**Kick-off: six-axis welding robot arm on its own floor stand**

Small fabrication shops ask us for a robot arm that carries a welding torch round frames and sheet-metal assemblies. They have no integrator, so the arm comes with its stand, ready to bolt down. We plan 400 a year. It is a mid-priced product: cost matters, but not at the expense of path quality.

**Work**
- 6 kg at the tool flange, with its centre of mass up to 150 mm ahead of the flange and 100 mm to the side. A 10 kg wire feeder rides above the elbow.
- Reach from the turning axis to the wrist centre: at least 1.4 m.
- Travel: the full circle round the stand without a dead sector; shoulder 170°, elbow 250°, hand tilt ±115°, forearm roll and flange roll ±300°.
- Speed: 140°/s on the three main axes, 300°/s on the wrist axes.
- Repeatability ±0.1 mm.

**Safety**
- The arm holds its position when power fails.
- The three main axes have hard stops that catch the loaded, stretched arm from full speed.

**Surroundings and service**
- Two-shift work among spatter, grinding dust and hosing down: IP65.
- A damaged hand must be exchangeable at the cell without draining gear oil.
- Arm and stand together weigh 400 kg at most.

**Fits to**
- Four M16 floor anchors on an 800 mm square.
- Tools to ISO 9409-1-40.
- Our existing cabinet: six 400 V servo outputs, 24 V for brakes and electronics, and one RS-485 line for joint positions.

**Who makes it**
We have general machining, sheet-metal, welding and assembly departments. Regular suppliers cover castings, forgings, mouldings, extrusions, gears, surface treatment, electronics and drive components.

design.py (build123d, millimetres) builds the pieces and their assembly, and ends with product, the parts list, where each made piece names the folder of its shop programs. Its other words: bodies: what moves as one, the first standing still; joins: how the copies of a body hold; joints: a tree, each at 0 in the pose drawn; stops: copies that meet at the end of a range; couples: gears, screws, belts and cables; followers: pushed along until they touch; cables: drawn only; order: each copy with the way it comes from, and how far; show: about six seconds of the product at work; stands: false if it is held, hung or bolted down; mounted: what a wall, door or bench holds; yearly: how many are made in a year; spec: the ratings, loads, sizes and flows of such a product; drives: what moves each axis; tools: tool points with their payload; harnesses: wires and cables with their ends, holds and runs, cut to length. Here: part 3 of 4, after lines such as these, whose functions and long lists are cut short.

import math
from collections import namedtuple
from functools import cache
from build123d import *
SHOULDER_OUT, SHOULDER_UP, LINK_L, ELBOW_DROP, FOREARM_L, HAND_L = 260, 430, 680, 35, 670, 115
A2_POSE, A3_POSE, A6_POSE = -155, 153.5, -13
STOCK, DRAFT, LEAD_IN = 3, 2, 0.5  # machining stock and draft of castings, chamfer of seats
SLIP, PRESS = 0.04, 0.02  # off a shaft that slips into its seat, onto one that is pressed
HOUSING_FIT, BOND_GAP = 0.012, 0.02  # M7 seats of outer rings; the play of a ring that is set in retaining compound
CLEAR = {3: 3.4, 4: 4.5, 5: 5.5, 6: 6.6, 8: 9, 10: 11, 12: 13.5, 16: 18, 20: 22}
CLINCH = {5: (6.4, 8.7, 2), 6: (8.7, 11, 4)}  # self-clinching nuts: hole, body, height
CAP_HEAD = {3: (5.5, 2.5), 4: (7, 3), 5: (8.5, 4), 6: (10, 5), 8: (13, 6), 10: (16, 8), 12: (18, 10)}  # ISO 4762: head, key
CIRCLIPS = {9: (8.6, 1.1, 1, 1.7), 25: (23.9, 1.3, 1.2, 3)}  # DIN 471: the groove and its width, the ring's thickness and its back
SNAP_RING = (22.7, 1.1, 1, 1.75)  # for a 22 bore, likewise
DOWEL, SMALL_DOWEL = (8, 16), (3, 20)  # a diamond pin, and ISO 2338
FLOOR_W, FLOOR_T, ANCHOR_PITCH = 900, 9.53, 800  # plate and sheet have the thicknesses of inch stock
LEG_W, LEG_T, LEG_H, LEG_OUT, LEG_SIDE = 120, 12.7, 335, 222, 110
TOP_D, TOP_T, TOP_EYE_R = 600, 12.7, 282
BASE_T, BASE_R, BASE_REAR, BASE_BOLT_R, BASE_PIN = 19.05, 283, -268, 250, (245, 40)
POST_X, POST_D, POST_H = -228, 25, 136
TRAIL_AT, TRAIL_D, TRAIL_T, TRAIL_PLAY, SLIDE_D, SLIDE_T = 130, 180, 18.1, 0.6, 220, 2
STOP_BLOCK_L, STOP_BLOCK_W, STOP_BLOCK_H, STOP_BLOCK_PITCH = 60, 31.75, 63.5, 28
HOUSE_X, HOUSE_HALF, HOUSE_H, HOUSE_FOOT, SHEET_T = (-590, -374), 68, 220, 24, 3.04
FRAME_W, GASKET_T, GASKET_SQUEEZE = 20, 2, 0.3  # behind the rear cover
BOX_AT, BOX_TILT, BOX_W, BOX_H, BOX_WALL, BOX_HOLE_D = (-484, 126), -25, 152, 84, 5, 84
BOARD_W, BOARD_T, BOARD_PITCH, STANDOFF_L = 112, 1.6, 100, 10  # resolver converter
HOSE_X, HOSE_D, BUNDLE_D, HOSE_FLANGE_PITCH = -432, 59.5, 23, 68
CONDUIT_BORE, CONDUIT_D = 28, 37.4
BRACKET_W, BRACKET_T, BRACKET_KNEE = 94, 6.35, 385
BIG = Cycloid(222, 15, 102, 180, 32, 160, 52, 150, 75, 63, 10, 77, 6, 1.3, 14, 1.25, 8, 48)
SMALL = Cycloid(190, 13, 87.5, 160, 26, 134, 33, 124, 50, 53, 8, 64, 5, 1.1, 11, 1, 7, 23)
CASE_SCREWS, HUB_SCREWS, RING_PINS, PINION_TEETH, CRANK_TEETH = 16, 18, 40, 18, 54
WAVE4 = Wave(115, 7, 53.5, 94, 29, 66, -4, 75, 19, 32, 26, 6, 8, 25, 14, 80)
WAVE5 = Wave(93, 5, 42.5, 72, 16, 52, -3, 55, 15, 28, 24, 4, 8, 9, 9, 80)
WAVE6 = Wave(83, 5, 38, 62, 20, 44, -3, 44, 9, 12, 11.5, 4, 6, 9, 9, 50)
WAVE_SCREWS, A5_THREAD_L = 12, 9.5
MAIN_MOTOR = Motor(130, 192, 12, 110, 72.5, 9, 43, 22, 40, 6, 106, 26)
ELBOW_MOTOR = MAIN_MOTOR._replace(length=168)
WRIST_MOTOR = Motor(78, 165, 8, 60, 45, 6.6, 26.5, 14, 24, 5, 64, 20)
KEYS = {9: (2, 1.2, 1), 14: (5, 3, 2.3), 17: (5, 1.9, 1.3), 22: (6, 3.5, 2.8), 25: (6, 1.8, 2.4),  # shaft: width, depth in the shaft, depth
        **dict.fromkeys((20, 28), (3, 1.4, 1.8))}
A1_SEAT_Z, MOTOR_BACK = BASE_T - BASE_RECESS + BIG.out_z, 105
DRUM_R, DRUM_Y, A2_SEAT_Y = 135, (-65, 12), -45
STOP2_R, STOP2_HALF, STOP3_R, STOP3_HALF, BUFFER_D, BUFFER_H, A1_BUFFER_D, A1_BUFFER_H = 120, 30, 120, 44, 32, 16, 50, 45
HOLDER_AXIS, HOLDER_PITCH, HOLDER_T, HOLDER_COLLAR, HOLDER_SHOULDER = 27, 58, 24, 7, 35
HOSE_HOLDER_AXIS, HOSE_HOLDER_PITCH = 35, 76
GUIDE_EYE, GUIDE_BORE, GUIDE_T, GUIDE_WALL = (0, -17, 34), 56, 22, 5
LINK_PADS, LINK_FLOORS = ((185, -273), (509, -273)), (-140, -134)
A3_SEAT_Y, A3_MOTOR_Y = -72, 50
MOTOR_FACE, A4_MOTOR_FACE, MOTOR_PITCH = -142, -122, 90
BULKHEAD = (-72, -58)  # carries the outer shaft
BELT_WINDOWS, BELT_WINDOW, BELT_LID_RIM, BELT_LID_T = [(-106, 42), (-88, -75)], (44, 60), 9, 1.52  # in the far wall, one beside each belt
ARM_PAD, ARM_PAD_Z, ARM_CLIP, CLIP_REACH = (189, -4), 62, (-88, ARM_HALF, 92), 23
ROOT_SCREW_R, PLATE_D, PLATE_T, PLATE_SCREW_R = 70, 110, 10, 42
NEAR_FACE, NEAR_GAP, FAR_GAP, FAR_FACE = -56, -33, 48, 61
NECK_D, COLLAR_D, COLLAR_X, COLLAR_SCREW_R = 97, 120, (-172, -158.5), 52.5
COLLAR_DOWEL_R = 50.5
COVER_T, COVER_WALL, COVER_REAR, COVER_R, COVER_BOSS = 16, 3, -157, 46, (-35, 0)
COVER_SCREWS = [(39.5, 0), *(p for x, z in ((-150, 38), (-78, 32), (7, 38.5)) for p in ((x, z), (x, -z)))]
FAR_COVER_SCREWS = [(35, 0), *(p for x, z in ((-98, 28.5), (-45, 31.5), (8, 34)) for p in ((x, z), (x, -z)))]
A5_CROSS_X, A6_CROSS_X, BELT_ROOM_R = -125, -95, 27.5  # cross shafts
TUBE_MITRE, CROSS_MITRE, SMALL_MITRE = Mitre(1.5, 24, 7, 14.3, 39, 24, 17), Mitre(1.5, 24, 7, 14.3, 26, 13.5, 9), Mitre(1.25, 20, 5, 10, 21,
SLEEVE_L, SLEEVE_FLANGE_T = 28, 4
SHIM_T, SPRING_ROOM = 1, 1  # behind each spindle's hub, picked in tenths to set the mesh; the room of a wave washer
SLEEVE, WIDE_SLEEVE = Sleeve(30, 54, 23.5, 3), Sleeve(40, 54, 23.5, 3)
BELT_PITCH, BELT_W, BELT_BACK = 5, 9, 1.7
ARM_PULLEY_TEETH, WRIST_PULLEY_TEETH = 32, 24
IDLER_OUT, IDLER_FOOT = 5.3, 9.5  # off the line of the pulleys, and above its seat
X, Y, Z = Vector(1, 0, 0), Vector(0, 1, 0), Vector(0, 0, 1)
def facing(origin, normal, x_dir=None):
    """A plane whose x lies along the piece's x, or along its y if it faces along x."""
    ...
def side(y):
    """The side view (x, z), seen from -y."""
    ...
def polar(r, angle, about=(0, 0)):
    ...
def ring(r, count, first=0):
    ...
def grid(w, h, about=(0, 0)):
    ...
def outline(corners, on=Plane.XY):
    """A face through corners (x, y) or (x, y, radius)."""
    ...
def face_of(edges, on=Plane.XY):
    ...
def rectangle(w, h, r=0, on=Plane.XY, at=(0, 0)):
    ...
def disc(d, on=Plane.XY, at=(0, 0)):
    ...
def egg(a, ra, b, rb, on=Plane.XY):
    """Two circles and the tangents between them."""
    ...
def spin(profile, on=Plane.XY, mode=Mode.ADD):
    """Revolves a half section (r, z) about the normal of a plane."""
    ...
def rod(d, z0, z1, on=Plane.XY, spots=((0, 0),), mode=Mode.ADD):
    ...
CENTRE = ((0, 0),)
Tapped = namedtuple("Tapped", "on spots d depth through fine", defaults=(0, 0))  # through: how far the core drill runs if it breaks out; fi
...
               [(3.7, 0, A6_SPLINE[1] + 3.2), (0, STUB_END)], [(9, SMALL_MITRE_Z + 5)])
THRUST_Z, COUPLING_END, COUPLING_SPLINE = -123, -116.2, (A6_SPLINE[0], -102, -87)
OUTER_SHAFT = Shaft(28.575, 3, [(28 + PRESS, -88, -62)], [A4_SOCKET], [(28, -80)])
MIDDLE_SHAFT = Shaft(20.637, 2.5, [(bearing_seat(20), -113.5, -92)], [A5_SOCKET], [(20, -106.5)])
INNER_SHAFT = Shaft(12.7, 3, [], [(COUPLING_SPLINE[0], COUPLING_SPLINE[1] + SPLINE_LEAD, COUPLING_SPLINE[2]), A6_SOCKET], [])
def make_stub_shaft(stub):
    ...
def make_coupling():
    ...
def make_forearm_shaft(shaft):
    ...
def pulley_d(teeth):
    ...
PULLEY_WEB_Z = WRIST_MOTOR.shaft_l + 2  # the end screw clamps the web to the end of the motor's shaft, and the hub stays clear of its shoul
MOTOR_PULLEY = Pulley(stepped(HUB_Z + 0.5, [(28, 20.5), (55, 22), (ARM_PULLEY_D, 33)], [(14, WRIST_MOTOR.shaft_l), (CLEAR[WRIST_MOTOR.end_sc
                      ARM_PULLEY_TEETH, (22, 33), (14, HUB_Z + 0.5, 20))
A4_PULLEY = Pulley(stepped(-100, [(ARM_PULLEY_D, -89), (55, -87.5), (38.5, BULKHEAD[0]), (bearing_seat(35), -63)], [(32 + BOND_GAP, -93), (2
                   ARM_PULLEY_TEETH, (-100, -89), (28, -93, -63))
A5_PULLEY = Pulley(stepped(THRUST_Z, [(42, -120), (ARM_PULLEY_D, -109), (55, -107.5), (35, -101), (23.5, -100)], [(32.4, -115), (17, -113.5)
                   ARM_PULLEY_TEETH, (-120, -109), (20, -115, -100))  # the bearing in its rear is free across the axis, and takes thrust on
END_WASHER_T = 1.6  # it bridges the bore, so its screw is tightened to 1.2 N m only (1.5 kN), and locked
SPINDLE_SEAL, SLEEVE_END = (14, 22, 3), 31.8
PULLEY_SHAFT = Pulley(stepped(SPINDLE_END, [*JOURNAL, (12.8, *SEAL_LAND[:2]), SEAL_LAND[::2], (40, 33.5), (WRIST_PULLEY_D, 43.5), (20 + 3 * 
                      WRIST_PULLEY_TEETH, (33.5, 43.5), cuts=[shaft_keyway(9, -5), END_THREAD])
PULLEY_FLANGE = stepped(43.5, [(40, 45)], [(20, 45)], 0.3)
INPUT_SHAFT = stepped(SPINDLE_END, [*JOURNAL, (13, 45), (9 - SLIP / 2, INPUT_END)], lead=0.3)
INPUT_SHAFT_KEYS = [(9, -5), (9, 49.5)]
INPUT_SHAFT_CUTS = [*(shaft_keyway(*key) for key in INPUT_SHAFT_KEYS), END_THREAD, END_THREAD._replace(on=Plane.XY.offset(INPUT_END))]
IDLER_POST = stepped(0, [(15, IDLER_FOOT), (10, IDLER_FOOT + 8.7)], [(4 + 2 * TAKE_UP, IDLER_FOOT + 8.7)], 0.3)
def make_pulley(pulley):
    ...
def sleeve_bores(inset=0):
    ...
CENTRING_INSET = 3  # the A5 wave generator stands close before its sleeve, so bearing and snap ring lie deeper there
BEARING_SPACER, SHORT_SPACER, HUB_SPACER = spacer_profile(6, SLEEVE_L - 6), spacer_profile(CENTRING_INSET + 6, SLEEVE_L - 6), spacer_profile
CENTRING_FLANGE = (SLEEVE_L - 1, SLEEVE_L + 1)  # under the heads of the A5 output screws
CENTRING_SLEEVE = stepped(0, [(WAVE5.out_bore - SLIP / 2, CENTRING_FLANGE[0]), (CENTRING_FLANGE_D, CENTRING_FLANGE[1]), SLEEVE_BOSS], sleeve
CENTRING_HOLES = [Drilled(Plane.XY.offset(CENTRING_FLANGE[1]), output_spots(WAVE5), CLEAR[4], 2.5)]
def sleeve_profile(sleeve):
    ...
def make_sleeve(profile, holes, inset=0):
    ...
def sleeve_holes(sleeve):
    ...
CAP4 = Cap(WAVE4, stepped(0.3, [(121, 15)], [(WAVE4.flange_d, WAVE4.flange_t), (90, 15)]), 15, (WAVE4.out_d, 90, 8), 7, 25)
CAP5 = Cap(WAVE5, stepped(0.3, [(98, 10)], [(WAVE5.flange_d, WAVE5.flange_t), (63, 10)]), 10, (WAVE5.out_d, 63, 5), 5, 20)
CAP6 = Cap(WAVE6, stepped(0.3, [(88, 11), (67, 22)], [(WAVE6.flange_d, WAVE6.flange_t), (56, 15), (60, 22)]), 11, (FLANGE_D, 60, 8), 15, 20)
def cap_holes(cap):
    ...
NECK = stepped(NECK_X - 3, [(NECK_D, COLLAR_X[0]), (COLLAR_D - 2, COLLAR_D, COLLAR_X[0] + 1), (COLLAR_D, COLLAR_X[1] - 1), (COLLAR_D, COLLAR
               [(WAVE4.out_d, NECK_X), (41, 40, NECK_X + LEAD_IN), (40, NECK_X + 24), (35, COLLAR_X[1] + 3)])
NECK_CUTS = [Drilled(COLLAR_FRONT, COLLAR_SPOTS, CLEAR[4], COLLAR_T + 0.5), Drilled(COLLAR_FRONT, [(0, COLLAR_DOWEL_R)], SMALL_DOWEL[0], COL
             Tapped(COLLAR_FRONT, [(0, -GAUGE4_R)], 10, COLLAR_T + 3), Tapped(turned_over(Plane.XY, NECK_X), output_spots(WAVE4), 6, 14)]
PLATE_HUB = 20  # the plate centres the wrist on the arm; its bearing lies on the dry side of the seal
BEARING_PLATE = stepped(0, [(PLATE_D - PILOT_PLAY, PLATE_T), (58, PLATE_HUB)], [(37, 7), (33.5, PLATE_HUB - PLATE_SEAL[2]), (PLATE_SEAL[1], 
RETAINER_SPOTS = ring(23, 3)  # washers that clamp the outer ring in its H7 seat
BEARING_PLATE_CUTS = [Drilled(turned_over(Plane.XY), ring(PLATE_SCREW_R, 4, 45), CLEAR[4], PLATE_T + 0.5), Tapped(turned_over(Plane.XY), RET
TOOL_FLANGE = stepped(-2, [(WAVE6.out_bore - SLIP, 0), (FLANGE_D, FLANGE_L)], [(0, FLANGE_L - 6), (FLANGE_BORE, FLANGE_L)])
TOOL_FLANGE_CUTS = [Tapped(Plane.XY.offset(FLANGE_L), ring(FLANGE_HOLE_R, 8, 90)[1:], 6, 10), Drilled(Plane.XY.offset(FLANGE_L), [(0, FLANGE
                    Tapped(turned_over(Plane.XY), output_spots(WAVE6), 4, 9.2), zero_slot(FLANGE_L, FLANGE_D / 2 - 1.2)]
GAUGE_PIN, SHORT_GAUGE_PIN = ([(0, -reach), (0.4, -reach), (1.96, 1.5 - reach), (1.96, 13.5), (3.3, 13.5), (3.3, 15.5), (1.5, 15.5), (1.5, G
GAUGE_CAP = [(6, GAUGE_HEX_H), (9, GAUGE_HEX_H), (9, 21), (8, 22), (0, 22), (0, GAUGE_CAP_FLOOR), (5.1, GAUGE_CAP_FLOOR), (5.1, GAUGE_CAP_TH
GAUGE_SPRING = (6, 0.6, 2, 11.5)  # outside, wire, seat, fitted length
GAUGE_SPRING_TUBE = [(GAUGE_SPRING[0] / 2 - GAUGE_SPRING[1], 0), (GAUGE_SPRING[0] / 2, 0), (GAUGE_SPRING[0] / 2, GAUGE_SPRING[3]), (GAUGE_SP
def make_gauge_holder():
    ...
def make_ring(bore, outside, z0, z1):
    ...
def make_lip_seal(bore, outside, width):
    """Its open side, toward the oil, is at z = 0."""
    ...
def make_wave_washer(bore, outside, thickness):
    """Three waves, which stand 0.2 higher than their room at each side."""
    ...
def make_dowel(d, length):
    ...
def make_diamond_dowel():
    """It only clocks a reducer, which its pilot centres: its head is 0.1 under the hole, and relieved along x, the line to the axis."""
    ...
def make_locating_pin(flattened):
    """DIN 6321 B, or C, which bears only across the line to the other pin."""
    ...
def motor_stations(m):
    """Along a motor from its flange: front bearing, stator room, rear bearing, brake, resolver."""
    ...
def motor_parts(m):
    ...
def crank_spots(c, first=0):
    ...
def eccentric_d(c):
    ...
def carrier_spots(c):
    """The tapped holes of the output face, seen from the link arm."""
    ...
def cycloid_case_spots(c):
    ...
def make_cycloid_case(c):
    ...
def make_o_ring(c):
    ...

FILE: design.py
def make_cycloid_carrier(c):
    with BuildPart() as carrier:
        journal = c.nose_d - 34 - SLIP
        spin(stepped(-c.back, [(journal + 8, -c.disc_t - 12), (journal, -c.disc_t - 1.1)], [(20, -c.disc_t - 1.1)]))
        spin(stepped(c.disc_t + 0.1, [(journal, c.nose_z + 0.1), (c.out_d - SLIP, c.out_z)]))
        rod(eccentric_d(c) - 4, -c.disc_t - 2, c.disc_t + 1, spots=crank_spots(c, 60))
        rod(eccentric_d(c) - 10, -c.back, c.disc_t + 14, spots=crank_spots(c), mode=Mode.SUBTRACT)
        rod(c.screw, c.out_z - 1.9 * c.screw, c.out_z, spots=carrier_spots(c), mode=Mode.SUBTRACT)
        rod(DOWEL[0], c.out_z - DOWEL[1] / 2 - 1, c.out_z, spots=[(c.dowel_r, 0)], mode=Mode.SUBTRACT)
        if c is BIG:  # its drain port, with a cross hole from just inside the seal
            machine([Tapped(Plane.XY.offset(c.out_z), CENTRE, 10, 11, c.out_z - c.disc_t, 1), Drilled(facing((0, journal / 2, c.nose_z - 10), Y), CENTRE, 6, journal / 2)])
    return carrier.part


def make_cycloid_crank(c):
    with BuildPart() as crank:
        extrude(gear_outline(c.module, CRANK_TEETH, Plane.XY.offset(-c.back - 1.5), 180 / CRANK_TEETH), -c.gear_w)
        rod(eccentric_d(c) - 10 - SLIP, -c.back - 2, c.disc_t + 13.9)
        rod(eccentric_d(c) - SLIP, -c.disc_t - 1, -0.5, spots=[(c.throw, 0)])
        rod(eccentric_d(c) - SLIP, -0.5, c.disc_t, spots=[(-c.throw, 0)])
    return crank.part


def make_cycloid_disc(c):
    lobes = []
    for k in range(8 * (RING_PINS - 1)):
        t = 360 * k / (8 * (RING_PINS - 1))
        pin = Vector(polar(c.pin_r, t)) - Vector(polar(c.throw, RING_PINS * t))
        out = (Vector(polar(c.pin_r, t)) - Vector(polar(c.throw * RING_PINS, RING_PINS * t))).normalized()
        lobes.append(pin - out * (c.pin_d / 2 + 0.1))
    with BuildPart() as plate:
        extrude(face_of([Edge.make_three_point_arc(*(lobes + lobes[:1])[k:k + 3]) for k in range(0, len(lobes), 2)]), c.disc_t - 0.2)
        rod(eccentric_d(c), 0, c.disc_t + 1, spots=[*CENTRE, *crank_spots(c), *crank_spots(c, 60)], mode=Mode.SUBTRACT)
    return plate.part


def cycloid_parts(c):
    return {"case": make_cycloid_case(c), "carrier": make_cycloid_carrier(c), "crank": make_cycloid_crank(c), "disc": make_cycloid_disc(c),
            "bearing": make_ring(c.nose_d - 34, c.nose_d - 10, 0, 10), "seal": make_lip_seal(c.nose_d - 34, c.nose_d - 10, 7)}


def wave_parts(w):
    cup, out, race = w.cup_d / 2, w.out_d / 2 - SLIP / 2, w.out_d / 2 + 5
    with BuildPart() as spline:
        spin(stepped(-w.back, [(w.body_d - SLIP, 0), (w.flange_d - SLIP, w.flange_t)], [(w.cup_d + 2.1, w.hub_l - w.back), (2 * race, w.flange_t)]))
        rod(CLEAR[4], 0, w.flange_t, spots=case_spots(w), mode=Mode.SUBTRACT)
        rod(CLEAR[3], 0, w.flange_t, spots=cap_dowel(w), mode=Mode.SUBTRACT)
    with BuildPart() as flexspline:
        spin([(w.out_bore / 2, w.cup_z), (cup, w.cup_z), (cup, -w.back), (cup + 1, -w.back), (cup + 1, w.cup_z + 0.9), (out - 2, w.cup_z + 0.9),
              (out - 2, w.flange_t - 0.9), (out, w.flange_t - 0.9), (out, w.out_z - LEAD_IN), (out - LEAD_IN, w.out_z), (w.out_bore / 2, w.out_z)])
        hole_d, bottom = (w.out_screw, w.out_z - A5_THREAD_L) if w is WAVE5 else (CLEAR[w.out_screw], w.cup_z)
        rod(hole_d, bottom, w.out_z, spots=output_spots(w), mode=Mode.SUBTRACT)
    with BuildPart() as generator:
        a, b = -w.back, w.hub_l - w.back
        spin([(w.hub_bore / 2, a), (cup - SLIP, a), (cup - SLIP, b), (cup - 2, b), (cup - 2, b - 2), (cup - 6, b - 2), (cup - 6, b), (w.hub_bore / 2, b)])
        hub_keyway(w.hub_bore, a, b)
    return {"spline": spline.part, "flexspline": flexspline.part, "generator": generator.part, "bearing": make_ring(w.out_d - 4, 2 * race, w.cup_z + 0.95, w.flange_t - 0.95)}


SET_SCREW_SEAT = facing((0, TUBE_MITRE.bore / 2 + 4, 26), Y)


def make_mitre_gear(g):
    """A straight bevel gear of 45 degrees; the apex is the origin."""
    cone, slant = g.module * g.teeth / 2 * math.sqrt(2), math.sqrt(0.5)
    toe = 1 - g.face / cone

    def on_cone(f, height):
        return (cone + height) * f * slant, (cone - height) * f * slant
    tip, root = g.module, -1.25 * g.module
    with BuildPart() as gear:
        heel, nose, bore = on_cone(1, root - 1.5), (on_cone(toe, root - 0.5)[0], g.front), g.bore / 2
        spin([(bore, g.front), nose, on_cone(toe, tip), on_cone(1, tip), heel, (g.hub_d / 2, heel[1]), (g.hub_d / 2, g.back), (bore, g.back)])
        flank = [(root, 0.45), (-0.5 * g.module, 0.68), (0, 0.84), (0.5 * g.module, 1.08), (1.3 * g.module, 1.58)]
        gap = [(h, w * g.module) for h, w in flank] + [(h, -w * g.module) for h, w in reversed(flank)]
        ends = [outline([(h * f, w * f) for h, w in gap], Plane((cone * f * slant, 0, cone * f * slant), (1, 0, -1), (1, 0, 1))).outer_wire() for f in (toe - 0.03, 1.03)]
        with PolarLocations(0, g.teeth, 180 / g.teeth):
            add(Solid.make_loft(ends, ruled=True), mode=Mode.SUBTRACT)
        hub_keyway(g.bore, 24 if g is TUBE_MITRE else 0, g.back)  # the hollow gear keeps a whole seat for its bearing
        if g is TUBE_MITRE:
            rod(4, -5, 0, SET_SCREW_SEAT, mode=Mode.SUBTRACT)
            rod(g.bore + BOND_GAP, 0, g.front + BEARINGS["689"][2], mode=Mode.SUBTRACT)
    return gear.part


def belt_loop(r, centres, idler_y, idler_r):
    """Round two pulleys, with one span pushed in by an idler."""
    if not idler_y:
        return egg((0, 0), r, (centres, 0), r)
    idler, hand = Vector(centres / 2, abs(idler_y)), math.copysign(1, idler_y)
    leaves = 90 - math.degrees(math.asin((r + idler_r) / idler.length) - math.atan2(idler.Y, idler.X))
    half = [(0, -r), (-r, 0), polar(r, leaves), polar(-idler_r, leaves, tuple(idler)), (idler.X, idler.Y - idler_r)]
    p = [(x, hand * y) for x, y in half + [(centres - x, y) for x, y in half[-2::-1]]]
    return face_of([edge for k in (0, 3, 6) for edge in (Edge.make_three_point_arc(*p[k:k + 3]), Edge.make_line(p[k + 2], p[(k + 3) % 9]))])


def make_belt(teeth, centres, idler_y=0):
    """The back of a toothed belt, as it lies on its pulleys."""
    with BuildPart() as belt:
        r, idler_r = pulley_d(teeth) / 2 + 0.02, BEARINGS["6200"][1] / 2 + 0.02
        extrude(belt_loop(r + BELT_BACK, centres, idler_y, idler_r) - belt_loop(r, centres, idler_y, idler_r + BELT_BACK), BELT_W)
    return belt.part


BEARINGS = {"689": (9, 17, 5), "6900": (10, 22, 6), "6200": (10, 30, 9), "6203": (17, 40, 12), "6804": (20, 32, 7), "6805": (25, 37, 7), "6806": (30, 42, 7), "6807": (35, 47, 7)}
WAVE_WASHERS = {"689": (14.5, 16.8, 0.2), "6900": (18.2, 21.8, 0.25), "6804": (28.2, 31.8, 0.5)}


def bearing_rings(name):
    """The balls are a ridge in the outer ring, which runs in the inner ring's track"""
    bore, outside, width = BEARINGS[name]
    race, crest, land = (bore / 2 + share * (outside - bore) for share in (0.16, 0.125, 0.34))

    def track(play):
        return [(race + play, 0.35 * width + play), (crest + play, 0.35 * width + play), (crest + play, 0.65 * width - play), (race + play, 0.65 * width - play)]
    with BuildPart() as inner:
        spin([(bore / 2, 0), (race, 0), *track(0), (race, width), (bore / 2, width)])
    with BuildPart() as outer:
        half = [(race + 0.03, 0.3), (land, 0.3), (land, 0), (outside / 2, 0)]
        spin([*half, *((r, width - z) for r, z in reversed(half)), *reversed(track(0.03))])
    return inner.part, outer.part


def make_key(d):
    with BuildPart() as key:
        extrude(rectangle(KEY_L[d], KEYS[d][0], KEYS[d][0] / 2), sum(KEYS[d][1:]) - 0.2)
    return key.part


def make_circlip(d):
    """Without its lugs"""
    groove, _, thickness, back = CIRCLIPS[d]
    with BuildPart() as clip:
        extrude(disc(groove + 1.5 * back, at=(back / 4, 0)) - disc(groove) - rectangle(2 * d, d / 8, at=(-d, 0)), thickness)
    return clip.part


def make_snap_ring():
    groove, _, thickness, back = SNAP_RING
    with BuildPart() as snap_ring:
        extrude(disc(groove) - disc(groove - 2 * back) - rectangle(groove, 4, at=(-groove / 2, 0)), -thickness)
    return snap_ring.part


def hexagon(across, z):
    return outline(ring(across / math.sqrt(3), 6), Plane.XY.offset(z))


def shank(d, length):
    return [(0, -length), (d / 2 - 0.6, -length), (d / 2, 0.6 - length), (d / 2, 0)]


@cache
def make_cap_screw(d, length):
    head, key = CAP_HEAD[d]
    with BuildPart() as screw:
        spin([*shank(d, length), (head / 2, 0), (head / 2, 0.9 * d), (head / 2 - 0.09 * d, d), (0, d)])
        extrude(hexagon(key, d), -0.55 * d, mode=Mode.SUBTRACT)
    return screw.part

def make_button_screw(length):
    """ISO 7380 M4."""
    with BuildPart() as screw:
        spin([*shank(4, length), (3.8, 0), (3.8, 0.3), (3, 1.6, 2.5), (1.6, 2.2), (0, 2.2)])
        extrude(hexagon(2.5, 2.2), -1.6, mode=Mode.SUBTRACT)
    return screw.part


def make_clinch_nut(d):
    hole, body, height = CLINCH[d]
    with BuildPart() as nut:
        spin([(d / 2, -0.9), (hole / 2, -0.9), (hole / 2, 0), (body / 2, 0), (body / 2, height), (d / 2, height)])
    return nut.part


def make_hexagon_head(d, across, height, length=0):
    """A hexagon bolt, or without a length a nut."""
    with BuildPart() as piece:
        extrude(hexagon(across, 0), height)
        spin([(0, 0), (across / 2, 0), (across * 0.6, d / 9), (across * 0.6, height - d / 9), (across / 2, height), (0, height)], mode=Mode.INTERSECT)
        spin([*shank(d, length), (0, 0)]) if length else rod(d, 0, height, mode=Mode.SUBTRACT)
    return piece.part


def make_screw_plug(d, length, collar=0):
    with BuildPart() as plug:
        spin(shank(d, length) + ([(collar / 2, 0), (collar / 2, 3), (0, 3)] if collar else [(0, 0)]))
        extrude(hexagon(d / 2, 3), -3 - 0.4 * d, mode=Mode.SUBTRACT)
    return plug.part


def make_buffer(d, height, stud, length):
    with BuildPart() as buffer:
        spin([*shank(stud, length), (d / 2, 0), (d / 2, height, 1.5), (0, height)])
    return buffer.part


def make_cable_clamp():
    """A lined band on a hexagon post with an M8 stud; the bundle runs along y."""
    with BuildPart() as clamp:
        spin([*shank(8, 10), (0, 0)])
        extrude(hexagon(13, 0), 8)
        rod(9, 0, HOLDER_AXIS)
        rod(BUNDLE_D + 7, -6, 6, side(0), [(0, HOLDER_AXIS)])
        extrude(rectangle(14, 10, 2, Plane.XY.offset(HOLDER_AXIS)), BUNDLE_D / 2 + 9)  # the band's lock
        rod(BUNDLE_D, -7, 7, side(0), [(0, HOLDER_AXIS)], Mode.SUBTRACT)
    return clamp.part


def make_holder(bore, axis, pitch):
    """A split holder for a conduit or the hose, which runs along y, with a collar toward the loop; its two halves as one"""
    with BuildPart() as holder:
        half, neck, top = pitch / 2 + 6, pitch / 2 - 5.2, axis + bore / 2 + 6
        crown = [(half, 0), (half, HOLDER_SHOULDER), (neck, HOLDER_SHOULDER), (neck, top, 15)]
        extrude(outline(crown + [(-p[0], *p[1:]) for p in reversed(crown)], side(HOLDER_T / 2)), HOLDER_T)
        rod(2 * neck - 1, 0, HOLDER_T / 2 + HOLDER_COLLAR, side(0), [(0, axis)])
        rod(bore, -HOLDER_T, HOLDER_T, side(0), [(0, axis)], Mode.SUBTRACT)
        rod(CLEAR[6], 0, HOLDER_SHOULDER, spots=grid(pitch, 0), mode=Mode.SUBTRACT)
    return holder.part


def make_conduit_guide():
    """A split eye with rounded mouths, in which the conduit slides and turns; its two halves as one"""
    with BuildPart() as guide:
        r, half, wide, front = GUIDE_BORE / 2, GUIDE_T / 2, HOLDER_PITCH / 2 + 6, GUIDE_EYE[1] - GUIDE_T / 2 + 2
        extrude(outline([(wide, 7, 4), (-wide, 7, 4), (-wide, -7, 4), (-12, front, 4), (12, front, 4), (wide, -7, 4)]), GUIDE_WALL)
        spin([(r, -half, 3), (r + GUIDE_WALL, -half, 1), (r + GUIDE_WALL, half, 1), (r, half, 3)], facing(GUIDE_EYE, Y))
        rod(CLEAR[6], 0, GUIDE_WALL, spots=grid(HOLDER_PITCH, 0), mode=Mode.SUBTRACT)
    return guide.part


def make_p_clip():
    with BuildPart() as clip:
        r = BUNDLE_D / 2 + 2
        extrude(rectangle(CLIP_REACH + 8, 14, at=(CLIP_REACH / 2 - 4, 0)), 2.2)
        rod(2 * r - 0.4, -7, 7, side(0), [(CLIP_REACH, r)])
        rod(BUNDLE_D, -7, 7, side(0), [(CLIP_REACH, r)], Mode.SUBTRACT)
        rod(CLEAR[6], 0, 3, mode=Mode.SUBTRACT)
    return clip.part


def make_hose_flange():
    with BuildPart() as flange:
        extrude(rectangle(86, 86, 9), 8)
        spin([(0, 0), (38, 0), (38, 16, 2), (34.5, 18), (34.5, GRIP_Z), (32.5, GRIP_Z), (32.5, 38, 1.5), (0, 38)])
        rod(11, 0, GRIP_Z, spots=GRIP_SCREWS)
        rod(4, GRIP_Z - 14, GRIP_Z, spots=GRIP_SCREWS, mode=Mode.SUBTRACT)
        rod(HOSE_D, 0, 38, mode=Mode.SUBTRACT)
        rod(CLEAR[6], 0, 8, spots=HOSE_SCREWS, mode=Mode.SUBTRACT)
    return flange.part


def make_data_socket():
    with BuildPart() as socket:
        extrude(rectangle(32, 32, 4, at=DATA_SOCKET_AT), 3)
        spin([(0, -12), (10.5, -12), (10.5, 0), (12.5, 0), (12.5, 16), (13.5, 16), (13.5, 28), (11.5, 28), (11.5, 42), (10, 42), (10, 30), (0, 30)], facing((*DATA_SOCKET_AT, 0), Z))
        rod(CLEAR[3], 0, 3, spots=DATA_SOCKET_SCREWS, mode=Mode.SUBTRACT)
    return socket.part


def make_gauge_socket():
    with BuildPart() as socket:
        spin([*shank(12, 10), (7, 0), (7, 24), (6, 25), (4.2, 25), (4.2, 17), (0, 17)])
        extrude(hexagon(16, 0), 5)
    return socket.part


def make_power_socket():
    with BuildPart() as socket:
        extrude(rectangle(114, 44, 4), 4)
        extrude(rectangle(93, 43, 5), 29)
        extrude(rectangle(82, 32, 8), -12)
        extrude(rectangle(84, 34, 3, Plane.XY.offset(29)), -16, mode=Mode.SUBTRACT)
        rod(8, -27, 27, side(0), grid(60, 0, (0, 16)))  # pivots of the locking levers
        rod(CLEAR[4], 0, 4, spots=POWER_SOCKET_SCREWS, mode=Mode.SUBTRACT)
    return socket.part


# ================================================================ where things stand
BASE = Pos(0, 0, FLOOR_T + LEG_H + TOP_T)
LINK = BASE * Pos(SHOULDER_OUT, 0, SHOULDER_UP) * Rot(0, A2_POSE, 0)
ARM = LINK * Pos(LINK_L, 0, 0) * Rot(0, A3_POSE, 0) * Pos(0, 0, -ELBOW_DROP)
WRIST = ARM * Pos(FOREARM_L, 0, 0)


def at(link, plane, z=0, turn=0):
    return link * plane.location * Pos(0, 0, z) * Rot(0, 0, turn)


def up(place, z, turn=0):
    return place * Pos(0, 0, z) * Rot(0, 0, turn)


def each(place, spots, z=0):
    return [place * Pos(x, y, z) for x, y in spots]


def point(place, *xyz):
    return (place * Pos(*xyz)).position


def way(place, direction=Z):
    return point(place, direction) - place.position


FLIP = Rot(180, 0, 0)
LEGS = [Rot(0, 0, turn) * facing((LEG_OUT - LEG_T / 2, y, FLOOR_T + LEG_H / 2), X).location for turn in (-60, 60, 180) for y in (-LEG_SIDE, LEG_SIDE)]
ANCHORS = each(Pos(), grid(ANCHOR_PITCH, ANCHOR_PITCH), FLOOR_T)
BOXES = [at(BASE, seat) for seat in BOX_SEATS]
BOX_WASHERS = [p for spots, z in ((BOX_SCREWS, BOX_WALL), (LID_SCREWS, BOX_H + SHEET_T)) for box in BOXES for p in each(box, spots, z)]
SOCKETS = [box * SOCKET_SEAT.location for box in BOXES]
BOARD = up(BOXES[0], BOX_H + SHEET_T - STANDOFF_L) * FLIP
HOSE_FOOT, HOSE_HEAD = at(BASE, HOUSE_TOP), at(BASE, BRACKET_HEAD)
HOLDERS, GUIDES = [at(BASE, COLUMN_HOLDER_SEAT), at(ARM, ARM_HOLDER_SEAT)], [at(LINK, seat) for seat in LINK_GUIDE_SEATS]
CLAMPS = [at(BASE, COLUMN_CLAMP_SEAT), at(ARM, ARM_CLAMP_SEAT)]
EARTHS = [at(BASE, BASE_EARTH), at(BASE, COLUMN_EARTH), at(ARM, ARM_EARTH)]
EARTH_STUD = [at(BASE, HOUSE_EARTH), at(BASE, turned_over(HOUSE_EARTH, -SHEET_T))]  # outside, inside
OIL_PLUGS = [*(at(BASE, port) for port in (A1_FILLER, *A2_OIL_PORTS)), at(ARM, A3_FILLER), at(ARM, A3_DRAIN)]
BELT_LIDS, BLOCKS = [at(ARM, seat) for seat in BELT_LID_SEATS], [BASE * block for block in STOP_BLOCKS]
CLIP = at(ARM, ARM_CLIP_SEAT)
GAUGES = [at(BASE, A1_GAUGE), at(BASE, A2_GAUGE), at(ARM, A3_GAUGE), at(WRIST, A4_GAUGE), at(WRIST, A5_GAUGE)]

MainDrive = namedtuple("MainDrive", "case carrier cranks discs bearings seal motor rotor")


def main_drive(c, case, turn, motor, motor_turn=0):
    carrier, crank = up(case, 0, turn), -RING_PINS * turn
    discs = [carrier * Pos(*polar(c.throw, crank), -c.disc_t - 1), carrier * Pos(*polar(-c.throw, crank), 0.2) * Rot(0, 0, 180)]
    return MainDrive(case, carrier, [up(p, 0, crank) for p in each(carrier, crank_spots(c))], discs, [up(case, z) for z in (-c.disc_t - 11.95, c.disc_t + 0.5)],
                     up(case, c.nose_z - 7), up(motor, 0, motor_turn), up(motor, 0, MAIN_RATIO * turn))


MAIN_RATIO = 1 + RING_PINS * CRANK_TEETH // PINION_TEETH
D1 = main_drive(BIG, at(BASE, A1_SEAT), 0, at(BASE, A1_MOTOR))
D2 = main_drive(BIG, at(BASE, A2_SEAT), -180 - A2_POSE, at(BASE, A2_MOTOR), 90)
D3 = main_drive(SMALL, at(ARM, A3_SEAT), A3_POSE - 180, at(ARM, A3_MOTOR))
WRIST_MOTORS = [at(ARM, plane) for plane in (A4_MOTOR, A5_MOTOR, A6_MOTOR)]
SHAFTS, NECK_PLACE = at(ARM, ALONG), at(WRIST, ALONG)
R4, R5, R6 = (at(WRIST, seat) for seat in (A4_SEAT, A5_SEAT, A6_SEAT))
TOOL = up(R6, WAVE6.out_z, A6_POSE)
# The short shafts of the wrist, from the back of their shims: A5 cross, A5 input, A6 cross, A6 pitch, A6 input
SLEEVES = [at(WRIST, axis, mitre.back + SHIM_T) for axis, mitre in ((A5_CROSS, CROSS_MITRE), (A5_INPUT, CROSS_MITRE), (A6_CROSS, SMALL_MITRE), (A6_PITCH, SMALL_MITRE), (ALONG, SMALL_MITRE))]
SPINDLES = [up(place, 0, turn) for place, turn in zip(SLEEVES, (180 / CROSS_MITRE.teeth, 0, 180 / SMALL_MITRE.teeth, 180 / SMALL_MITRE.teeth, 0))]
SHAFT_MITRES = [up(SHAFTS, FOREARM_L + x) * FLIP for x in (A5_CROSS_X, A6_CROSS_X)]
PLATE_PLACE = up(SHAFTS, PLATE_Z)
IDLERS = [at(WRIST, seat) for seat in IDLER_SEATS]
# Under each end washer: the hubs on the five short shafts, the A6 wave generator, and the bearing in the plate
END_FACES = [*(up(place, z - SHIM_T) * FLIP for place, z in zip(SPINDLES, (CROSS_MITRE.front - CROSS_MITRE.back, -WAVE5.hub_l, *[SMALL_MITRE.front - SMALL_MITRE.back] * 3))),
             up(R6, WAVE6.hub_l - WAVE6.back), *each(PLATE_PLACE * FLIP, RETAINER_SPOTS)]
IDLER_TOPS = [up(place, IDLER_FOOT + BEARINGS["6200"][2]) for place in IDLERS]
BEARING_PLACES = {"6200": [up(place, IDLER_FOOT) for place in IDLERS],
                  "6900": [up(place, z) for place in SLEEVES for z in (CENTRING_INSET * (place is SLEEVES[1]), SLEEVE_L - 6)],
                  "6804": [up(SHAFTS, z) for z in (A4_PULLEY.teeth_z[0], THRUST_Z)],
                  "6805": [PLATE_PLACE], "6807": [up(SHAFTS, BULKHEAD[0])],
                  "6203": [up(SHAFTS, NECK_Z + z) for z in (0, 12)],
                  "689": [up(SHAFTS, z) for z in (STUB_NOSE, STUB_END - 5)],
                  "6806": [at(WRIST, HEAD_NEAR, -HEAD_BEARING_DEPTH)]}
COVERS = [at(WRIST, side(NEAR_FACE)), at(WRIST, turned_over(side(FAR_FACE)))]

if __name__ == "__main__":
    def copies_of(piece, places):
        return [place * piece for place in places]

    def screws(d, length, *patterns):
        return [place * make_cap_screw(d, length) for pattern in patterns for place in pattern]

    big, small = cycloid_parts(BIG), cycloid_parts(SMALL)
    main, elbow, wrist = motor_parts(MAIN_MOTOR), motor_parts(ELBOW_MOTOR), motor_parts(WRIST_MOTOR)
    wave4, wave5, wave6 = wave_parts(WAVE4), wave_parts(WAVE5), wave_parts(WAVE6)
    rings = {name: [copies_of(piece, places) for piece in bearing_rings(name)] for name, places in BEARING_PLACES.items()}

    assembly = Compound(children=[
        Pos() * make_floor_plate(),  # Floor plate-1
        *copies_of(make_leg(), LEGS),  # Leg
        up(BASE, -TOP_T) * make_top_disc(),  # Top disc-1
        *copies_of(make_turned(stepped(-40, [(16, 0)])), [up(p, 40 - FLOOR_T) for p in ANCHORS]),  # Anchor stud
        *copies_of(make_ring(17.5, 56, 0, 5), ANCHORS),  # Anchor washer
        *copies_of(make_hexagon_head(16, 24, 14.8), [up(p, 5) for p in ANCHORS]),  # Anchor nut
        BASE * make_base_plate(),  # Base plate-1
        *copies_of(make_ring(21, 37, 0, 3), each(BASE, BASE_BOLTS, BASE_T)),  # Base washer
        *copies_of(make_hexagon_head(20, 30, 12.5, 55), each(BASE, BASE_BOLTS, BASE_T + 3)),  # Base bolt
        *copies_of(make_hexagon_head(20, 30, 18), [p * FLIP for p in each(BASE, BASE_BOLTS, -TOP_T)]),  # Base nut
        *screws(8, 30, [p * FLIP for p in each(BASE, BASE_SCREWS, -TOP_T)]),  # Base screw
        BASE * Pos(*BASE_PINS[0]) * make_locating_pin(flattened=False),  # Locating pin-1
        BASE * Plane(BASE_PINS[1], Vector(BASE_PINS[0]) - Vector(BASE_PINS[1])).location * make_locating_pin(flattened=True),  # Flattened pin-1
        up(BASE, BASE_T) * make_slide_washer(),  # Slide washer-1
        up(BASE, BASE_T + SLIDE_T, TRAIL_AT) * make_trailing_ring(),  # Trailing ring-1
        up(BASE, DOG_Z, TRAIL_AT) * make_trailing_dog(),  # Trailing dog-1
        *copies_of(make_stop_block(), BLOCKS),  # Stop block
        *screws(12, 80, *(each(p, STOP_BLOCK_SCREWS, STOP_BLOCK_H) for p in BLOCKS)),  # Stop block screw
        *copies_of(make_buffer(A1_BUFFER_D, A1_BUFFER_H, 10, 12), [at(p, STOP_BLOCK_FACE) for p in BLOCKS]),  # A1 buffer
        BASE * Pos(POST_X, 0, BASE_T) * make_mastering_post(),  # Mastering post-1
        BASE * make_bent_sheet(TRAY),  # Tray-1
        *copies_of(make_ring(13, 24, 0, 2.5), each(at(BASE, TRAY_TOP), TRAY_SCREWS)),  # Tray washer
        *screws(12, 25, each(at(BASE, TRAY_TOP), TRAY_SCREWS, 2.5)),  # Tray screw
        BASE * make_bent_sheet(HOUSE),  # Connection housing-1
        BASE * make_bent_sheet(HOUSE_WALL),  # Housing wall-1
        at(BASE, facing((HOUSE_X[1] - SHEET_T, 0, TRAY_TOP.origin.Z), X)) * make_front_plate(),  # Front plate-1
        at(BASE, TRAY_TOP, FLOOR_Z) * Pos(sum(HOUSE_X) / 2, 0) * make_housing_floor(),  # Housing floor-1
        at(BASE, HOUSE_REAR) * make_rear_frame(SHEET_T, CLINCH[5][0]),  # Rear frame-1
        at(BASE, HOUSE_REAR, -GASKET_T) * make_rear_frame(GASKET_T, CLEAR[5]),  # Rear gasket-1
        BASE * make_bent_sheet(REAR_COVER),  # Rear cover-1
        *copies_of(make_ring(8.4, 16, 0, 1.6), each(at(BASE, TRAY_TOP), HOUSE_FEET, SHEET_T)),  # Housing washer
        *screws(8, 20, each(at(BASE, TRAY_TOP), HOUSE_FEET, SHEET_T + 1.6)),  # Housing screw
        *copies_of(make_hexagon_head(8, 13, 6.8), [p * FLIP for p in each(at(BASE, BASE_TOP), HOUSE_FEET)]),  # Housing nut
        *copies_of(make_clinch_nut(5), [p for box in BOXES for p in each(box * FLIP, BOX_SCREWS, SHEET_T)]),  # Box nut
        *copies_of(make_clinch_nut(6), each(HOSE_FOOT * FLIP, HOSE_SCREWS, SHEET_T)),  # Hose flange nut
        *copies_of(make_clinch_nut(5), each(at(BASE, HOUSE_REAR), REAR_SCREWS, SHEET_T)),  # Rear cover nut
        *screws(5, 12, [p * FLIP for p in each(at(BASE, COVER_INSIDE), REAR_SCREWS, -SHEET_T)]),  # Rear cover screw
        *copies_of(make_ring(6.4, 11, 0, LOCK_WASHER_T), EARTHS + EARTH_STUD),  # Lock washer
        *screws(6, 10, [up(p, LOCK_WASHER_T) for p in EARTHS]),  # Earth screw
        up(EARTH_STUD[1], LOCK_WASHER_T) * make_cap_screw(6, 16),  # Earth stud-1
        up(EARTH_STUD[0], LOCK_WASHER_T) * make_hexagon_head(6, 10, 5.2),  # Earth nut-1
        BOXES[0] * make_box(power=False),  # Converter box-1
        BOXES[1] * make_box(power=True),  # Connector box-1
        up(BOXES[0], BOX_H) * make_box_lid(board=True),  # Converter lid-1
        up(BOXES[1], BOX_H) * make_box_lid(board=False),  # Connector lid-1
        *copies_of(make_ring(5.3, 10, 0, LOCK_WASHER_T), BOX_WASHERS),  # Box washer
        *screws(5, 12, [up(p, LOCK_WASHER_T) for p in BOX_WASHERS[:8]]),  # Box screw
        *screws(5, 12, [up(p, LOCK_WASHER_T) for p in BOX_WASHERS[8:]]),  # Lid screw
        *copies_of(make_ring(3, 4.2, 0, STANDOFF_L), each(BOARD, BOARD_SCREWS, -STANDOFF_L)),  # Standoff
        BOARD * make_converter_board(),  # Converter board-1
        *screws(3, 10, each(BOARD, BOARD_SCREWS, BOARD_T)),  # Board screw
        SOCKETS[0] * make_data_socket(),  # Data socket-1
        *screws(3, 10, each(SOCKETS[0], DATA_SOCKET_SCREWS, 3)),  # Data socket screw
        SOCKETS[0] * Pos(*GAUGE_SOCKET_AT) * make_gauge_socket(),  # Gauge socket-1
        SOCKETS[1] * make_power_socket(),  # Power socket-1
        *screws(4, 12, each(SOCKETS[1], POWER_SOCKET_SCREWS, 4)),  # Power socket screw
        BASE * make_bent_sheet(BRACKET),  # Hose bracket-1
        *screws(6, 16, each(at(BASE, BRACKET_SEAT), BRACKET_SCREWS, BRACKET_T)),  # Bracket screw
        HOSE_FOOT * make_hose_flange(),  # Hose flange-1
        *screws(6, 16, each(HOSE_FOOT, HOSE_SCREWS, 8)),  # Hose flange screw
        *screws(4, 12, each(HOSE_FOOT, GRIP_SCREWS, GRIP_Z)),  # Grip screw
        HOSE_HEAD * make_holder(HOSE_D, HOSE_HOLDER_AXIS, HOSE_HOLDER_PITCH),  # Hose holder-1
        *screws(6, 45, each(HOSE_HEAD, HOSE_HOLDER_SCREWS, HOLDER_SHOULDER)),  # Hose holder screw
        *copies_of(make_holder(CONDUIT_D, HOLDER_AXIS, HOLDER_PITCH), HOLDERS),  # Conduit holder
        *copies_of(make_conduit_guide(), GUIDES),  # Conduit guide
        *screws(6, 16, *(each(p, grid(HOLDER_PITCH, 0), GUIDE_WALL) for p in GUIDES)),  # Guide screw
        *copies_of(make_cable_clamp(), CLAMPS),  # Cable clamp
        *screws(6, 45, *(each(p, grid(HOLDER_PITCH, 0), HOLDER_SHOULDER) for p in HOLDERS)),  # Holder screw
        CLIP * make_p_clip(),  # Cable clip-1
        *screws(6, 10, [up(CLIP, 2.2)]),  # Clip screw

        BASE * make_column(),  # Rotating column-1
        LINK * make_link_arm(),  # Link arm-1
        ARM * make_arm(),  # Arm-1
        *copies_of(make_belt_lid(), BELT_LIDS),  # Belt lid
        *copies_of(make_button_screw(8), [p for lid in BELT_LIDS for p in each(lid, BELT_LID_SCREWS, BELT_LID_T)]),  # Belt lid screw
        *copies_of(big["case"], [D1.case, D2.case]),  # Main reducer case
        *copies_of(big["carrier"], [D1.carrier, D2.carrier]),  # Main reducer carrier
        *copies_of(big["crank"], D1.cranks + D2.cranks),  # Main reducer crank
        *copies_of(big["disc"], D1.discs + D2.discs),  # Main reducer disc
        *copies_of(big["bearing"], D1.bearings + D2.bearings),  # Main reducer bearing
        *copies_of(big["seal"], [D1.seal, D2.seal]),  # Main reducer seal
        D3.case * small["case"],  # Elbow reducer case-1
        D3.carrier * small["carrier"],  # Elbow reducer carrier-1
        *copies_of(small["crank"], D3.cranks),  # Elbow reducer crank
        *copies_of(small["disc"], D3.discs),  # Elbow reducer disc
        *copies_of(small["bearing"], D3.bearings),  # Elbow reducer bearing
        D3.seal * small["seal"],  # Elbow reducer seal-1
        *copies_of(make_o_ring(BIG), [D1.case, D2.case]),  # Main O-ring
        D3.case * make_o_ring(SMALL),  # Elbow O-ring-1
        *screws(10, 40, each(D1.case, cycloid_case_spots(BIG), BIG.flange_t)),  # A1 case screw
        *screws(10, 40, each(D2.case, cycloid_case_spots(BIG), BIG.flange_t)),  # A2 case screw
        *screws(8, 30, each(D3.case, cycloid_case_spots(SMALL), SMALL.flange_t)),  # A3 case screw
        *copies_of(make_diamond_dowel(), [at(d.case, Plane(spot, spot, Z)) for d, c in ((D1, BIG), (D2, BIG), (D3, SMALL)) for spot in map(Vector, case_dowel(c))]),  # Case dowel
        *copies_of(make_diamond_dowel(), [d.carrier * Pos(c.dowel_r, 0, c.out_z) * FLIP for d, c in ((D1, BIG), (D2, BIG), (D3, SMALL))]),  # Hub dowel
        *copies_of(make_screw_plug(10, 8), [up(d.carrier, BIG.out_z - 1) for d in (D1, D2)]),  # Carrier drain plug
        *screws(10, 30, each(D1.carrier, carrier_spots(BIG), A1_SEAT_Z)),  # A1 hub screw
        *copies_of(make_ring(10.5, 20, 0, 2), each(D2.carrier, carrier_spots(BIG), A2_SEAT_Y - LINK_FLOORS[0])),  # A2 hub washer
        *screws(10, 35, each(D2.carrier, carrier_spots(BIG), A2_SEAT_Y - LINK_FLOORS[0] + 2)),  # A2 hub screw
        *copies_of(make_ring(8.4, 16, 0, 1.6), each(D3.carrier, carrier_spots(SMALL), A3_SEAT_Y - LINK_FLOORS[1])),  # A3 hub washer
        *screws(8, 25, each(D3.carrier, carrier_spots(SMALL), A3_SEAT_Y - LINK_FLOORS[1] + 1.6)),  # A3 hub screw
        *copies_of(main["case"], [D1.motor, D2.motor]),  # Main motor case
        *copies_of(main["stator"], [D1.motor, D2.motor]),  # Main motor stator
        *copies_of(main["brake"], [D1.motor, D2.motor]),  # Main motor brake
        *copies_of(main["resolver"], [D1.motor, D2.motor]),  # Main motor resolver
        *copies_of(main["bearing"], [up(d.motor, z) for d in (D1, D2) for z in motor_stations(MAIN_MOTOR)[:4:3]]),  # Main motor bearing
        *copies_of(main["rotor"], [D1.rotor, D2.rotor]),  # Main motor rotor
        D3.motor * elbow["case"],  # Elbow motor case-1
        D3.motor * elbow["stator"],  # Elbow motor stator-1
        D3.motor * elbow["brake"],  # Elbow motor brake-1
        D3.motor * elbow["resolver"],  # Elbow motor resolver-1
        *copies_of(elbow["bearing"], [up(D3.motor, z) for z in motor_stations(ELBOW_MOTOR)[:4:3]]),  # Elbow motor bearing
        D3.rotor * elbow["rotor"],  # Elbow motor rotor-1
        *screws(8, 25, *(each(d.motor * FLIP, ring(MAIN_MOTOR.hole_r, 4, 45), MAIN_MOTOR.flange_t) for d in (D1, D2, D3))),  # Motor screw
        *copies_of(make_pinion(MAIN_PINION), [D1.rotor, D2.rotor]),  # Main pinion
        D3.rotor * make_pinion(ELBOW_PINION),  # Elbow pinion-1
        *copies_of(make_ring(6.2, 10, 0, 1), [up(d.rotor, p.teeth_z[1]) for d, p in ((D1, MAIN_PINION), (D2, MAIN_PINION), (D3, ELBOW_PINION))]),  # Pinion sealing ring
        *screws(6, MAIN_PINION.screw_l, [up(d.rotor, MAIN_PINION.teeth_z[1] + 1) for d in (D1, D2)]),  # Main pinion screw
        *screws(6, ELBOW_PINION.screw_l, [up(D3.rotor, ELBOW_PINION.teeth_z[1] + 1)]),  # Elbow pinion screw
        *copies_of(make_lip_seal(*INPUT_SEAL), [up(d.motor, 14) * FLIP for d in (D1, D2)]),  # Main input seal
        at(ARM, ELBOW_SEAL_SEAT, -2) * FLIP * make_lip_seal(*ELBOW_SEAL),  # Elbow input seal-1
        *copies_of(make_buffer(BUFFER_D, BUFFER_H, 8, 9), [*(at(BASE, p) for p in A2_BUFFERS), *(at(ARM, p) for p in A3_BUFFERS)]),  # Stop buffer
        *copies_of(make_ring(12.2, 16, 0, 1.5), OIL_PLUGS),  # Plug sealing ring
        *copies_of(make_screw_plug(12, 12, 17), [up(p, 1.5) for p in OIL_PLUGS]),  # Oil plug
        *copies_of(make_gauge_holder(), GAUGES),  # Gauge holder
        *copies_of(make_turned(GAUGE_PIN), GAUGES[:4]),  # Gauge pin
        GAUGES[4] * make_turned(SHORT_GAUGE_PIN),  # Short gauge pin-1
        *copies_of(make_turned(GAUGE_SPRING_TUBE), [up(p, GAUGE_SPRING[2]) for p in GAUGES]),  # Gauge spring

        *copies_of(make_turned(GAUGE_CAP), GAUGES),  # Gauge cap

        *copies_of(wrist["case"], WRIST_MOTORS),  # Wrist motor case
        *copies_of(wrist["stator"], WRIST_MOTORS),  # Wrist motor stator
        *copies_of(wrist["brake"], WRIST_MOTORS),  # Wrist motor brake
        *copies_of(wrist["resolver"], WRIST_MOTORS),  # Wrist motor resolver
        *copies_of(wrist["bearing"], [up(p, z) for p in WRIST_MOTORS for z in motor_stations(WRIST_MOTOR)[:4:3]]),  # Wrist motor bearing
        *copies_of(wrist["rotor"], WRIST_MOTORS),  # Wrist motor rotor
        *screws(5, 16, *(each(p * FLIP, ring(WRIST_MOTOR.hole_r, 4, 45), WRIST_MOTOR.flange_t) for p in WRIST_MOTORS)),  # Wrist motor screw
        *copies_of(make_pulley(MOTOR_PULLEY), WRIST_MOTORS[:2]),  # Motor pulley
        *copies_of(make_ring(5.5, 18, 0, 2), [up(p, PULLEY_WEB_Z) for p in WRIST_MOTORS[:2]]),  # Pulley washer
        *screws(5, 12, [up(p, PULLEY_WEB_Z + 2) for p in WRIST_MOTORS[:2]]),  # Pulley screw
        SHAFTS * make_coupling(),  # Coupling-1
        SHAFTS * make_pulley(A4_PULLEY),  # A4 pulley-1
        SHAFTS * make_pulley(A5_PULLEY),  # A5 pulley-1
        *copies_of(make_belt(ARM_PULLEY_TEETH, MOTOR_PITCH), [up(SHAFTS, p.teeth_z[0] + 1, turn) for p, turn in ((A4_PULLEY, -90), (A5_PULLEY, 90))]),  # Arm belt
        SHAFTS * make_forearm_shaft(OUTER_SHAFT),  # A4 shaft-1
        SHAFTS * make_forearm_shaft(MIDDLE_SHAFT),  # A5 shaft-1
        SHAFTS * make_forearm_shaft(INNER_SHAFT),  # A6 shaft-1
        SHAFTS * make_stub_shaft(A4_STUB),  # A4 stub shaft-1
        SHAFTS * make_stub_shaft(A5_STUB),  # A5 stub shaft-1
        SHAFTS * make_stub_shaft(A6_STUB),  # A6 stub shaft-1
        *copies_of(make_key(20), [at(SHAFTS, key_seat(*shaft.keys[0])) for shaft in (OUTER_SHAFT, MIDDLE_SHAFT)]),  # Tube key
        at(SHAFTS, key_seat(*A4_STUB.keys[0])) * make_key(25),  # A4 key-1
        at(SHAFTS, key_seat(*A5_STUB.keys[0])) * make_key(17),  # A5 key-1
        *copies_of(make_key(9), [*(at(p, key_seat(*INPUT_SHAFT_KEYS[0])) for p in SPINDLES), at(SPINDLES[4], key_seat(*INPUT_SHAFT_KEYS[1])),
                                 at(SHAFTS, key_seat(*A6_STUB.keys[0]))]),  # Small key
        *copies_of(make_circlip(25), [up(SHAFTS, z) for z in (PLATE_Z - CIRCLIPS[25][2], GENERATOR_Z + WAVE4.hub_l)]),  # Large circlip
        up(SHAFTS, SMALL_CLIP_Z) * make_circlip(9),  # Small circlip-1
        up(SHAFTS, A5_STUB.inside[0][1]) * make_ring(*NEEDLE_BEARING[:2], -NEEDLE_BEARING[2], 0),  # Needle bearing-1
        *copies_of(make_lip_seal(*INNER_SEAL), [up(SHAFTS, z + INNER_SEAL[2]) * FLIP for z in (A5_SPLINE[1] + 0.5, A5_STUB.inside[1][1])]),  # Inner shaft seal
        up(PLATE_PLACE, PLATE_HUB) * FLIP * make_lip_seal(*PLATE_SEAL),  # Plate seal-1
        up(R4, WAVE4.cup_z) * make_lip_seal(*CUP_SEAL),  # Cup seal-1
        up(R4, WAVE4.out_z - 1) * FLIP * make_lip_seal(*NECK_SEAL),  # Neck seal-1
        up(BEARING_PLACES["6804"][1], BEARINGS["6804"][2]) * make_wave_washer(*WAVE_WASHERS["6804"]),  # Wave washer 6804-1
        up(SHAFTS, STUB_END) * make_wave_washer(*WAVE_WASHERS["689"]),  # Wave washer 689-1

        WRIST * make_wrist_root(),  # Wrist root-1
        *screws(6, 20, each(at(WRIST, ROOT_FRONT), ROOT_SPOTS)),  # Root screw
        PLATE_PLACE * make_turned(BEARING_PLATE, BEARING_PLATE_CUTS),  # Bearing plate-1
        *screws(4, 18, each(at(WRIST, ROOT_BACK), ring(PLATE_SCREW_R, 4, 45), PLATE_T - 4)),  # Bearing plate screw
        NECK_PLACE * make_turned(NECK, NECK_CUTS),  # Wrist neck-1
        *screws(4, 20, [p * FLIP for p in each(NECK_PLACE, COLLAR_SPOTS, COLLAR_X[0])]),  # Collar screw
        *copies_of(make_dowel(*SMALL_DOWEL), [NECK_PLACE * Pos(0, COLLAR_DOWEL_R, COLLAR_X[0]),
                                              *(p for seat, cap in ((R4, CAP4), (R6, CAP6)) for p in each(seat, cap_dowel(cap.wave), cap.top - 1.5 - SMALL_DOWEL[1]))]),  # Wrist dowel
        WRIST * make_wrist_housing(),  # Wrist housing-1
        WRIST * make_swing_head(),  # Swing head-1
        COVERS[0] * make_wrist_cover(near=True),  # Near wrist cover-1
        COVERS[1] * make_wrist_cover(near=False),  # Far wrist cover-1
        *screws(4, 16, each(COVERS[0], COVER_SCREWS, COVER_T - 6), each(COVERS[1], FAR_COVER_SCREWS, COVER_T - 6)),  # Cover screw
        R4 * wave4["spline"],  # A4 circular spline-1
        R4 * wave4["bearing"],  # A4 crossed roller bearing-1
        R4 * wave4["flexspline"],  # A4 flexspline-1
        R4 * wave4["generator"],  # A4 wave generator-1
        R5 * wave5["spline"],  # A5 circular spline-1
        R5 * wave5["bearing"],  # A5 crossed roller bearing-1
        R5 * wave5["flexspline"],  # A5 flexspline-1
        R5 * wave5["generator"],  # A5 wave generator-1
        R6 * wave6["spline"],  # A6 circular spline-1
        R6 * wave6["bearing"],  # A6 crossed roller bearing-1
        up(R6, 0, A6_POSE) * wave6["flexspline"],  # A6 flexspline-1
        R6 * wave6["generator"],  # A6 wave generator-1
        R4 * make_turned(CAP4.profile, cap_holes(CAP4)),  # A4 seal cap-1
        R5 * make_turned(CAP5.profile, cap_holes(CAP5)),  # A5 seal cap-1
        R6 * make_turned(CAP6.profile, cap_holes(CAP6)),  # A6 seal cap-1
        up(R4, CAP4.seal_z) * make_lip_seal(*CAP4.seal),  # A4 lip seal-1
        up(R5, CAP5.seal_z) * make_lip_seal(*CAP5.seal),  # A5 lip seal-1
        up(R6, CAP6.seal_z) * make_lip_seal(*CAP6.seal),  # A6 lip seal-1
        *screws(4, CAP4.screw_l, each(R4, case_spots(WAVE4), CAP4.top)),  # A4 cap screw
        *screws(4, CAP5.screw_l, each(R5, case_spots(WAVE5), CAP5.top)),  # A5 cap screw
        *screws(4, CAP6.screw_l, each(R6, case_spots(WAVE6), CAP6.top)),  # A6 cap screw
        *screws(6, 35, each(R4 * FLIP, output_spots(WAVE4), -WAVE4.cup_z)),  # A4 output screw
        *screws(4, 16, each(SLEEVES[1], output_spots(WAVE5), CENTRING_FLANGE[1])),  # A5 output screw
        *screws(4, 20, each(up(R6, WAVE6.cup_z, A6_POSE) * FLIP, output_spots(WAVE6))),  # A6 output screw
        TOOL * make_turned(TOOL_FLANGE, TOOL_FLANGE_CUTS),  # Tool flange-1
        SLEEVES[0] * make_sleeve(sleeve_profile(WIDE_SLEEVE), sleeve_holes(WIDE_SLEEVE)),  # Wide bearing sleeve-1
        SLEEVES[1] * make_sleeve(CENTRING_SLEEVE, CENTRING_HOLES, CENTRING_INSET),  # Centring sleeve-1
        *copies_of(make_sleeve(sleeve_profile(SLEEVE), sleeve_holes(SLEEVE)), SLEEVES[2:]),  # Bearing sleeve
        *screws(3, 10, *(each(p, ring(SLEEVE.screw_r, 4, 45), SLEEVE_L) for p in SLEEVES[2:] + SLEEVES[:1])),  # Sleeve screw
        *copies_of(make_pulley(PULLEY_SHAFT), SPINDLES[:4]),  # Pulley shaft
        *copies_of(make_turned(PULLEY_FLANGE), SPINDLES[:4]),  # Pulley flange
        SPINDLES[4] * make_turned(INPUT_SHAFT, INPUT_SHAFT_CUTS),  # A6 input shaft-1
        SHAFT_MITRES[0] * make_mitre_gear(TUBE_MITRE),  # Hollow mitre gear-1
        up(SPINDLES[0], -CROSS_MITRE.back - SHIM_T) * make_mitre_gear(CROSS_MITRE),  # Cross mitre gear-1
        *copies_of(make_mitre_gear(SMALL_MITRE), [SHAFT_MITRES[1], *(up(p, -SMALL_MITRE.back - SHIM_T) for p in SPINDLES[2:])]),  # Small mitre gear
        at(SHAFT_MITRES[0], SET_SCREW_SEAT) * make_screw_plug(4, 4),  # Gear set screw-1
        *copies_of(make_ring(9, 15, -SHIM_T, 0), SPINDLES),  # Shim ring
        *copies_of(make_turned(BEARING_SPACER), SPINDLES[:1] + SPINDLES[2:]),  # Bearing spacer
        SPINDLES[1] * make_turned(SHORT_SPACER),  # Short bearing spacer-1
        SPINDLES[1] * make_turned(HUB_SPACER),  # Hub spacer-1
        *copies_of(make_snap_ring(), BEARING_PLACES["6900"][::2]),  # Snap ring
        *copies_of(make_wave_washer(*WAVE_WASHERS["6900"]), [up(p, sleeve_bores()[1][1]) for p in SLEEVES]),  # Wave washer 6900
        *copies_of(make_lip_seal(*SPINDLE_SEAL), [up(p, SLEEVE_END - SPINDLE_SEAL[2]) for p in SLEEVES[:4]]),  # Spindle seal
        at(WRIST, HEAD_NEAR, -HEAD_SEAL[2]) * make_lip_seal(*HEAD_SEAL),  # Head seal-1
        *copies_of(make_ring(4.3, 12, 0, END_WASHER_T), END_FACES + IDLER_TOPS),  # End washer
        *copies_of(make_button_screw(10), [up(p, END_WASHER_T) for p in END_FACES]),  # End screw
        *copies_of(make_turned(IDLER_POST), IDLERS),  # Idler post
        *copies_of(make_button_screw(25), [up(p, END_WASHER_T) for p in IDLER_TOPS]),  # Idler screw
        *rings["6200"][0],  # Inner ring 6200
        *rings["6200"][1],  # Outer ring 6200
        up(SLEEVES[0], PULLEY_SHAFT.teeth_z[0] + 0.5) * make_belt(WRIST_PULLEY_TEETH, -A5_CROSS_X, -IDLER_OUT),  # A5 wrist belt-1
        up(SLEEVES[2], PULLEY_SHAFT.teeth_z[0] + 0.5) * make_belt(WRIST_PULLEY_TEETH, -A6_CROSS_X, IDLER_OUT),  # A6 wrist belt-1
        *rings["6900"][0],  # Inner ring 6900
        *rings["6900"][1],  # Outer ring 6900
        *rings["6805"][0],  # Inner ring 6805
        *rings["6805"][1],  # Outer ring 6805
        *rings["6203"][0],  # Inner ring 6203
        *rings["6203"][1],  # Outer ring 6203
        *rings["689"][0],  # Inner ring 689
        *rings["689"][1],  # Outer ring 689
        *rings["6806"][0],  # Inner ring 6806
        *rings["6806"][1],  # Outer ring 6806
        *rings["6804"][0],  # Inner ring 6804
        *rings["6804"][1],  # Outer ring 6804
        *rings["6807"][0],  # Inner ring 6807
        *rings["6807"][1],  # Outer ring 6807
        *copies_of(make_buffer(20, 4, 4, 4.5), [at(WRIST, seat) for seat in A5_BUFFERS]),  # Wrist buffer
        *copies_of(make_screw_plug(10, 8), [at(WRIST, seat) for seat in (*ROOT_OIL_PORTS, HOUSING_FILLER, HOUSING_SPARE, HEAD_FILLER)]),  # Wrist oil plug
    ])


# ================================================================ the mechanism
def some(piece, count, first=1):
    return [f"{piece}-{k}" for k in range(first, first + count)]


def batch(piece, count, n):
    """The nth lot of so many copies."""
    return some(piece, count, count * (n - 1) + 1)


def motor_fixed(kind, n):
    return [f"{kind} motor {part}-{n}" for part in ("case", "stator", "brake", "resolver")] + batch(f"{kind} motor bearing", 2, n)


def reducer_case(kind, n):
    return [f"{kind} reducer case-{n}", f"{kind} reducer seal-{n}", *batch(f"{kind} reducer bearing", 2, n)]


def reducer_unit(kind, n):
    return [*reducer_case(kind, n), f"{kind} reducer carrier-{n}", *batch(f"{kind} reducer crank", 3, n), *batch(f"{kind} reducer disc", 2, n)]


def wave_case(axis):
    return [f"{axis} {part}-1" for part in ("circular spline", "crossed roller bearing", "seal cap", "lip seal")] + some(f"{axis} cap screw", WAVE_SCREWS)


def gauge(n):
    return [f"Gauge holder-{n}", f"Gauge spring-{n}", f"Gauge pin-{n}" if n < 5 else "Short gauge pin-1", f"Gauge cap-{n}"]


def bearing(name, n):
    return [f"Inner ring {name}-{n}", f"Outer ring {name}-{n}"]


def end_screw(n):
    return [f"End washer-{n}", f"End screw-{n}"]
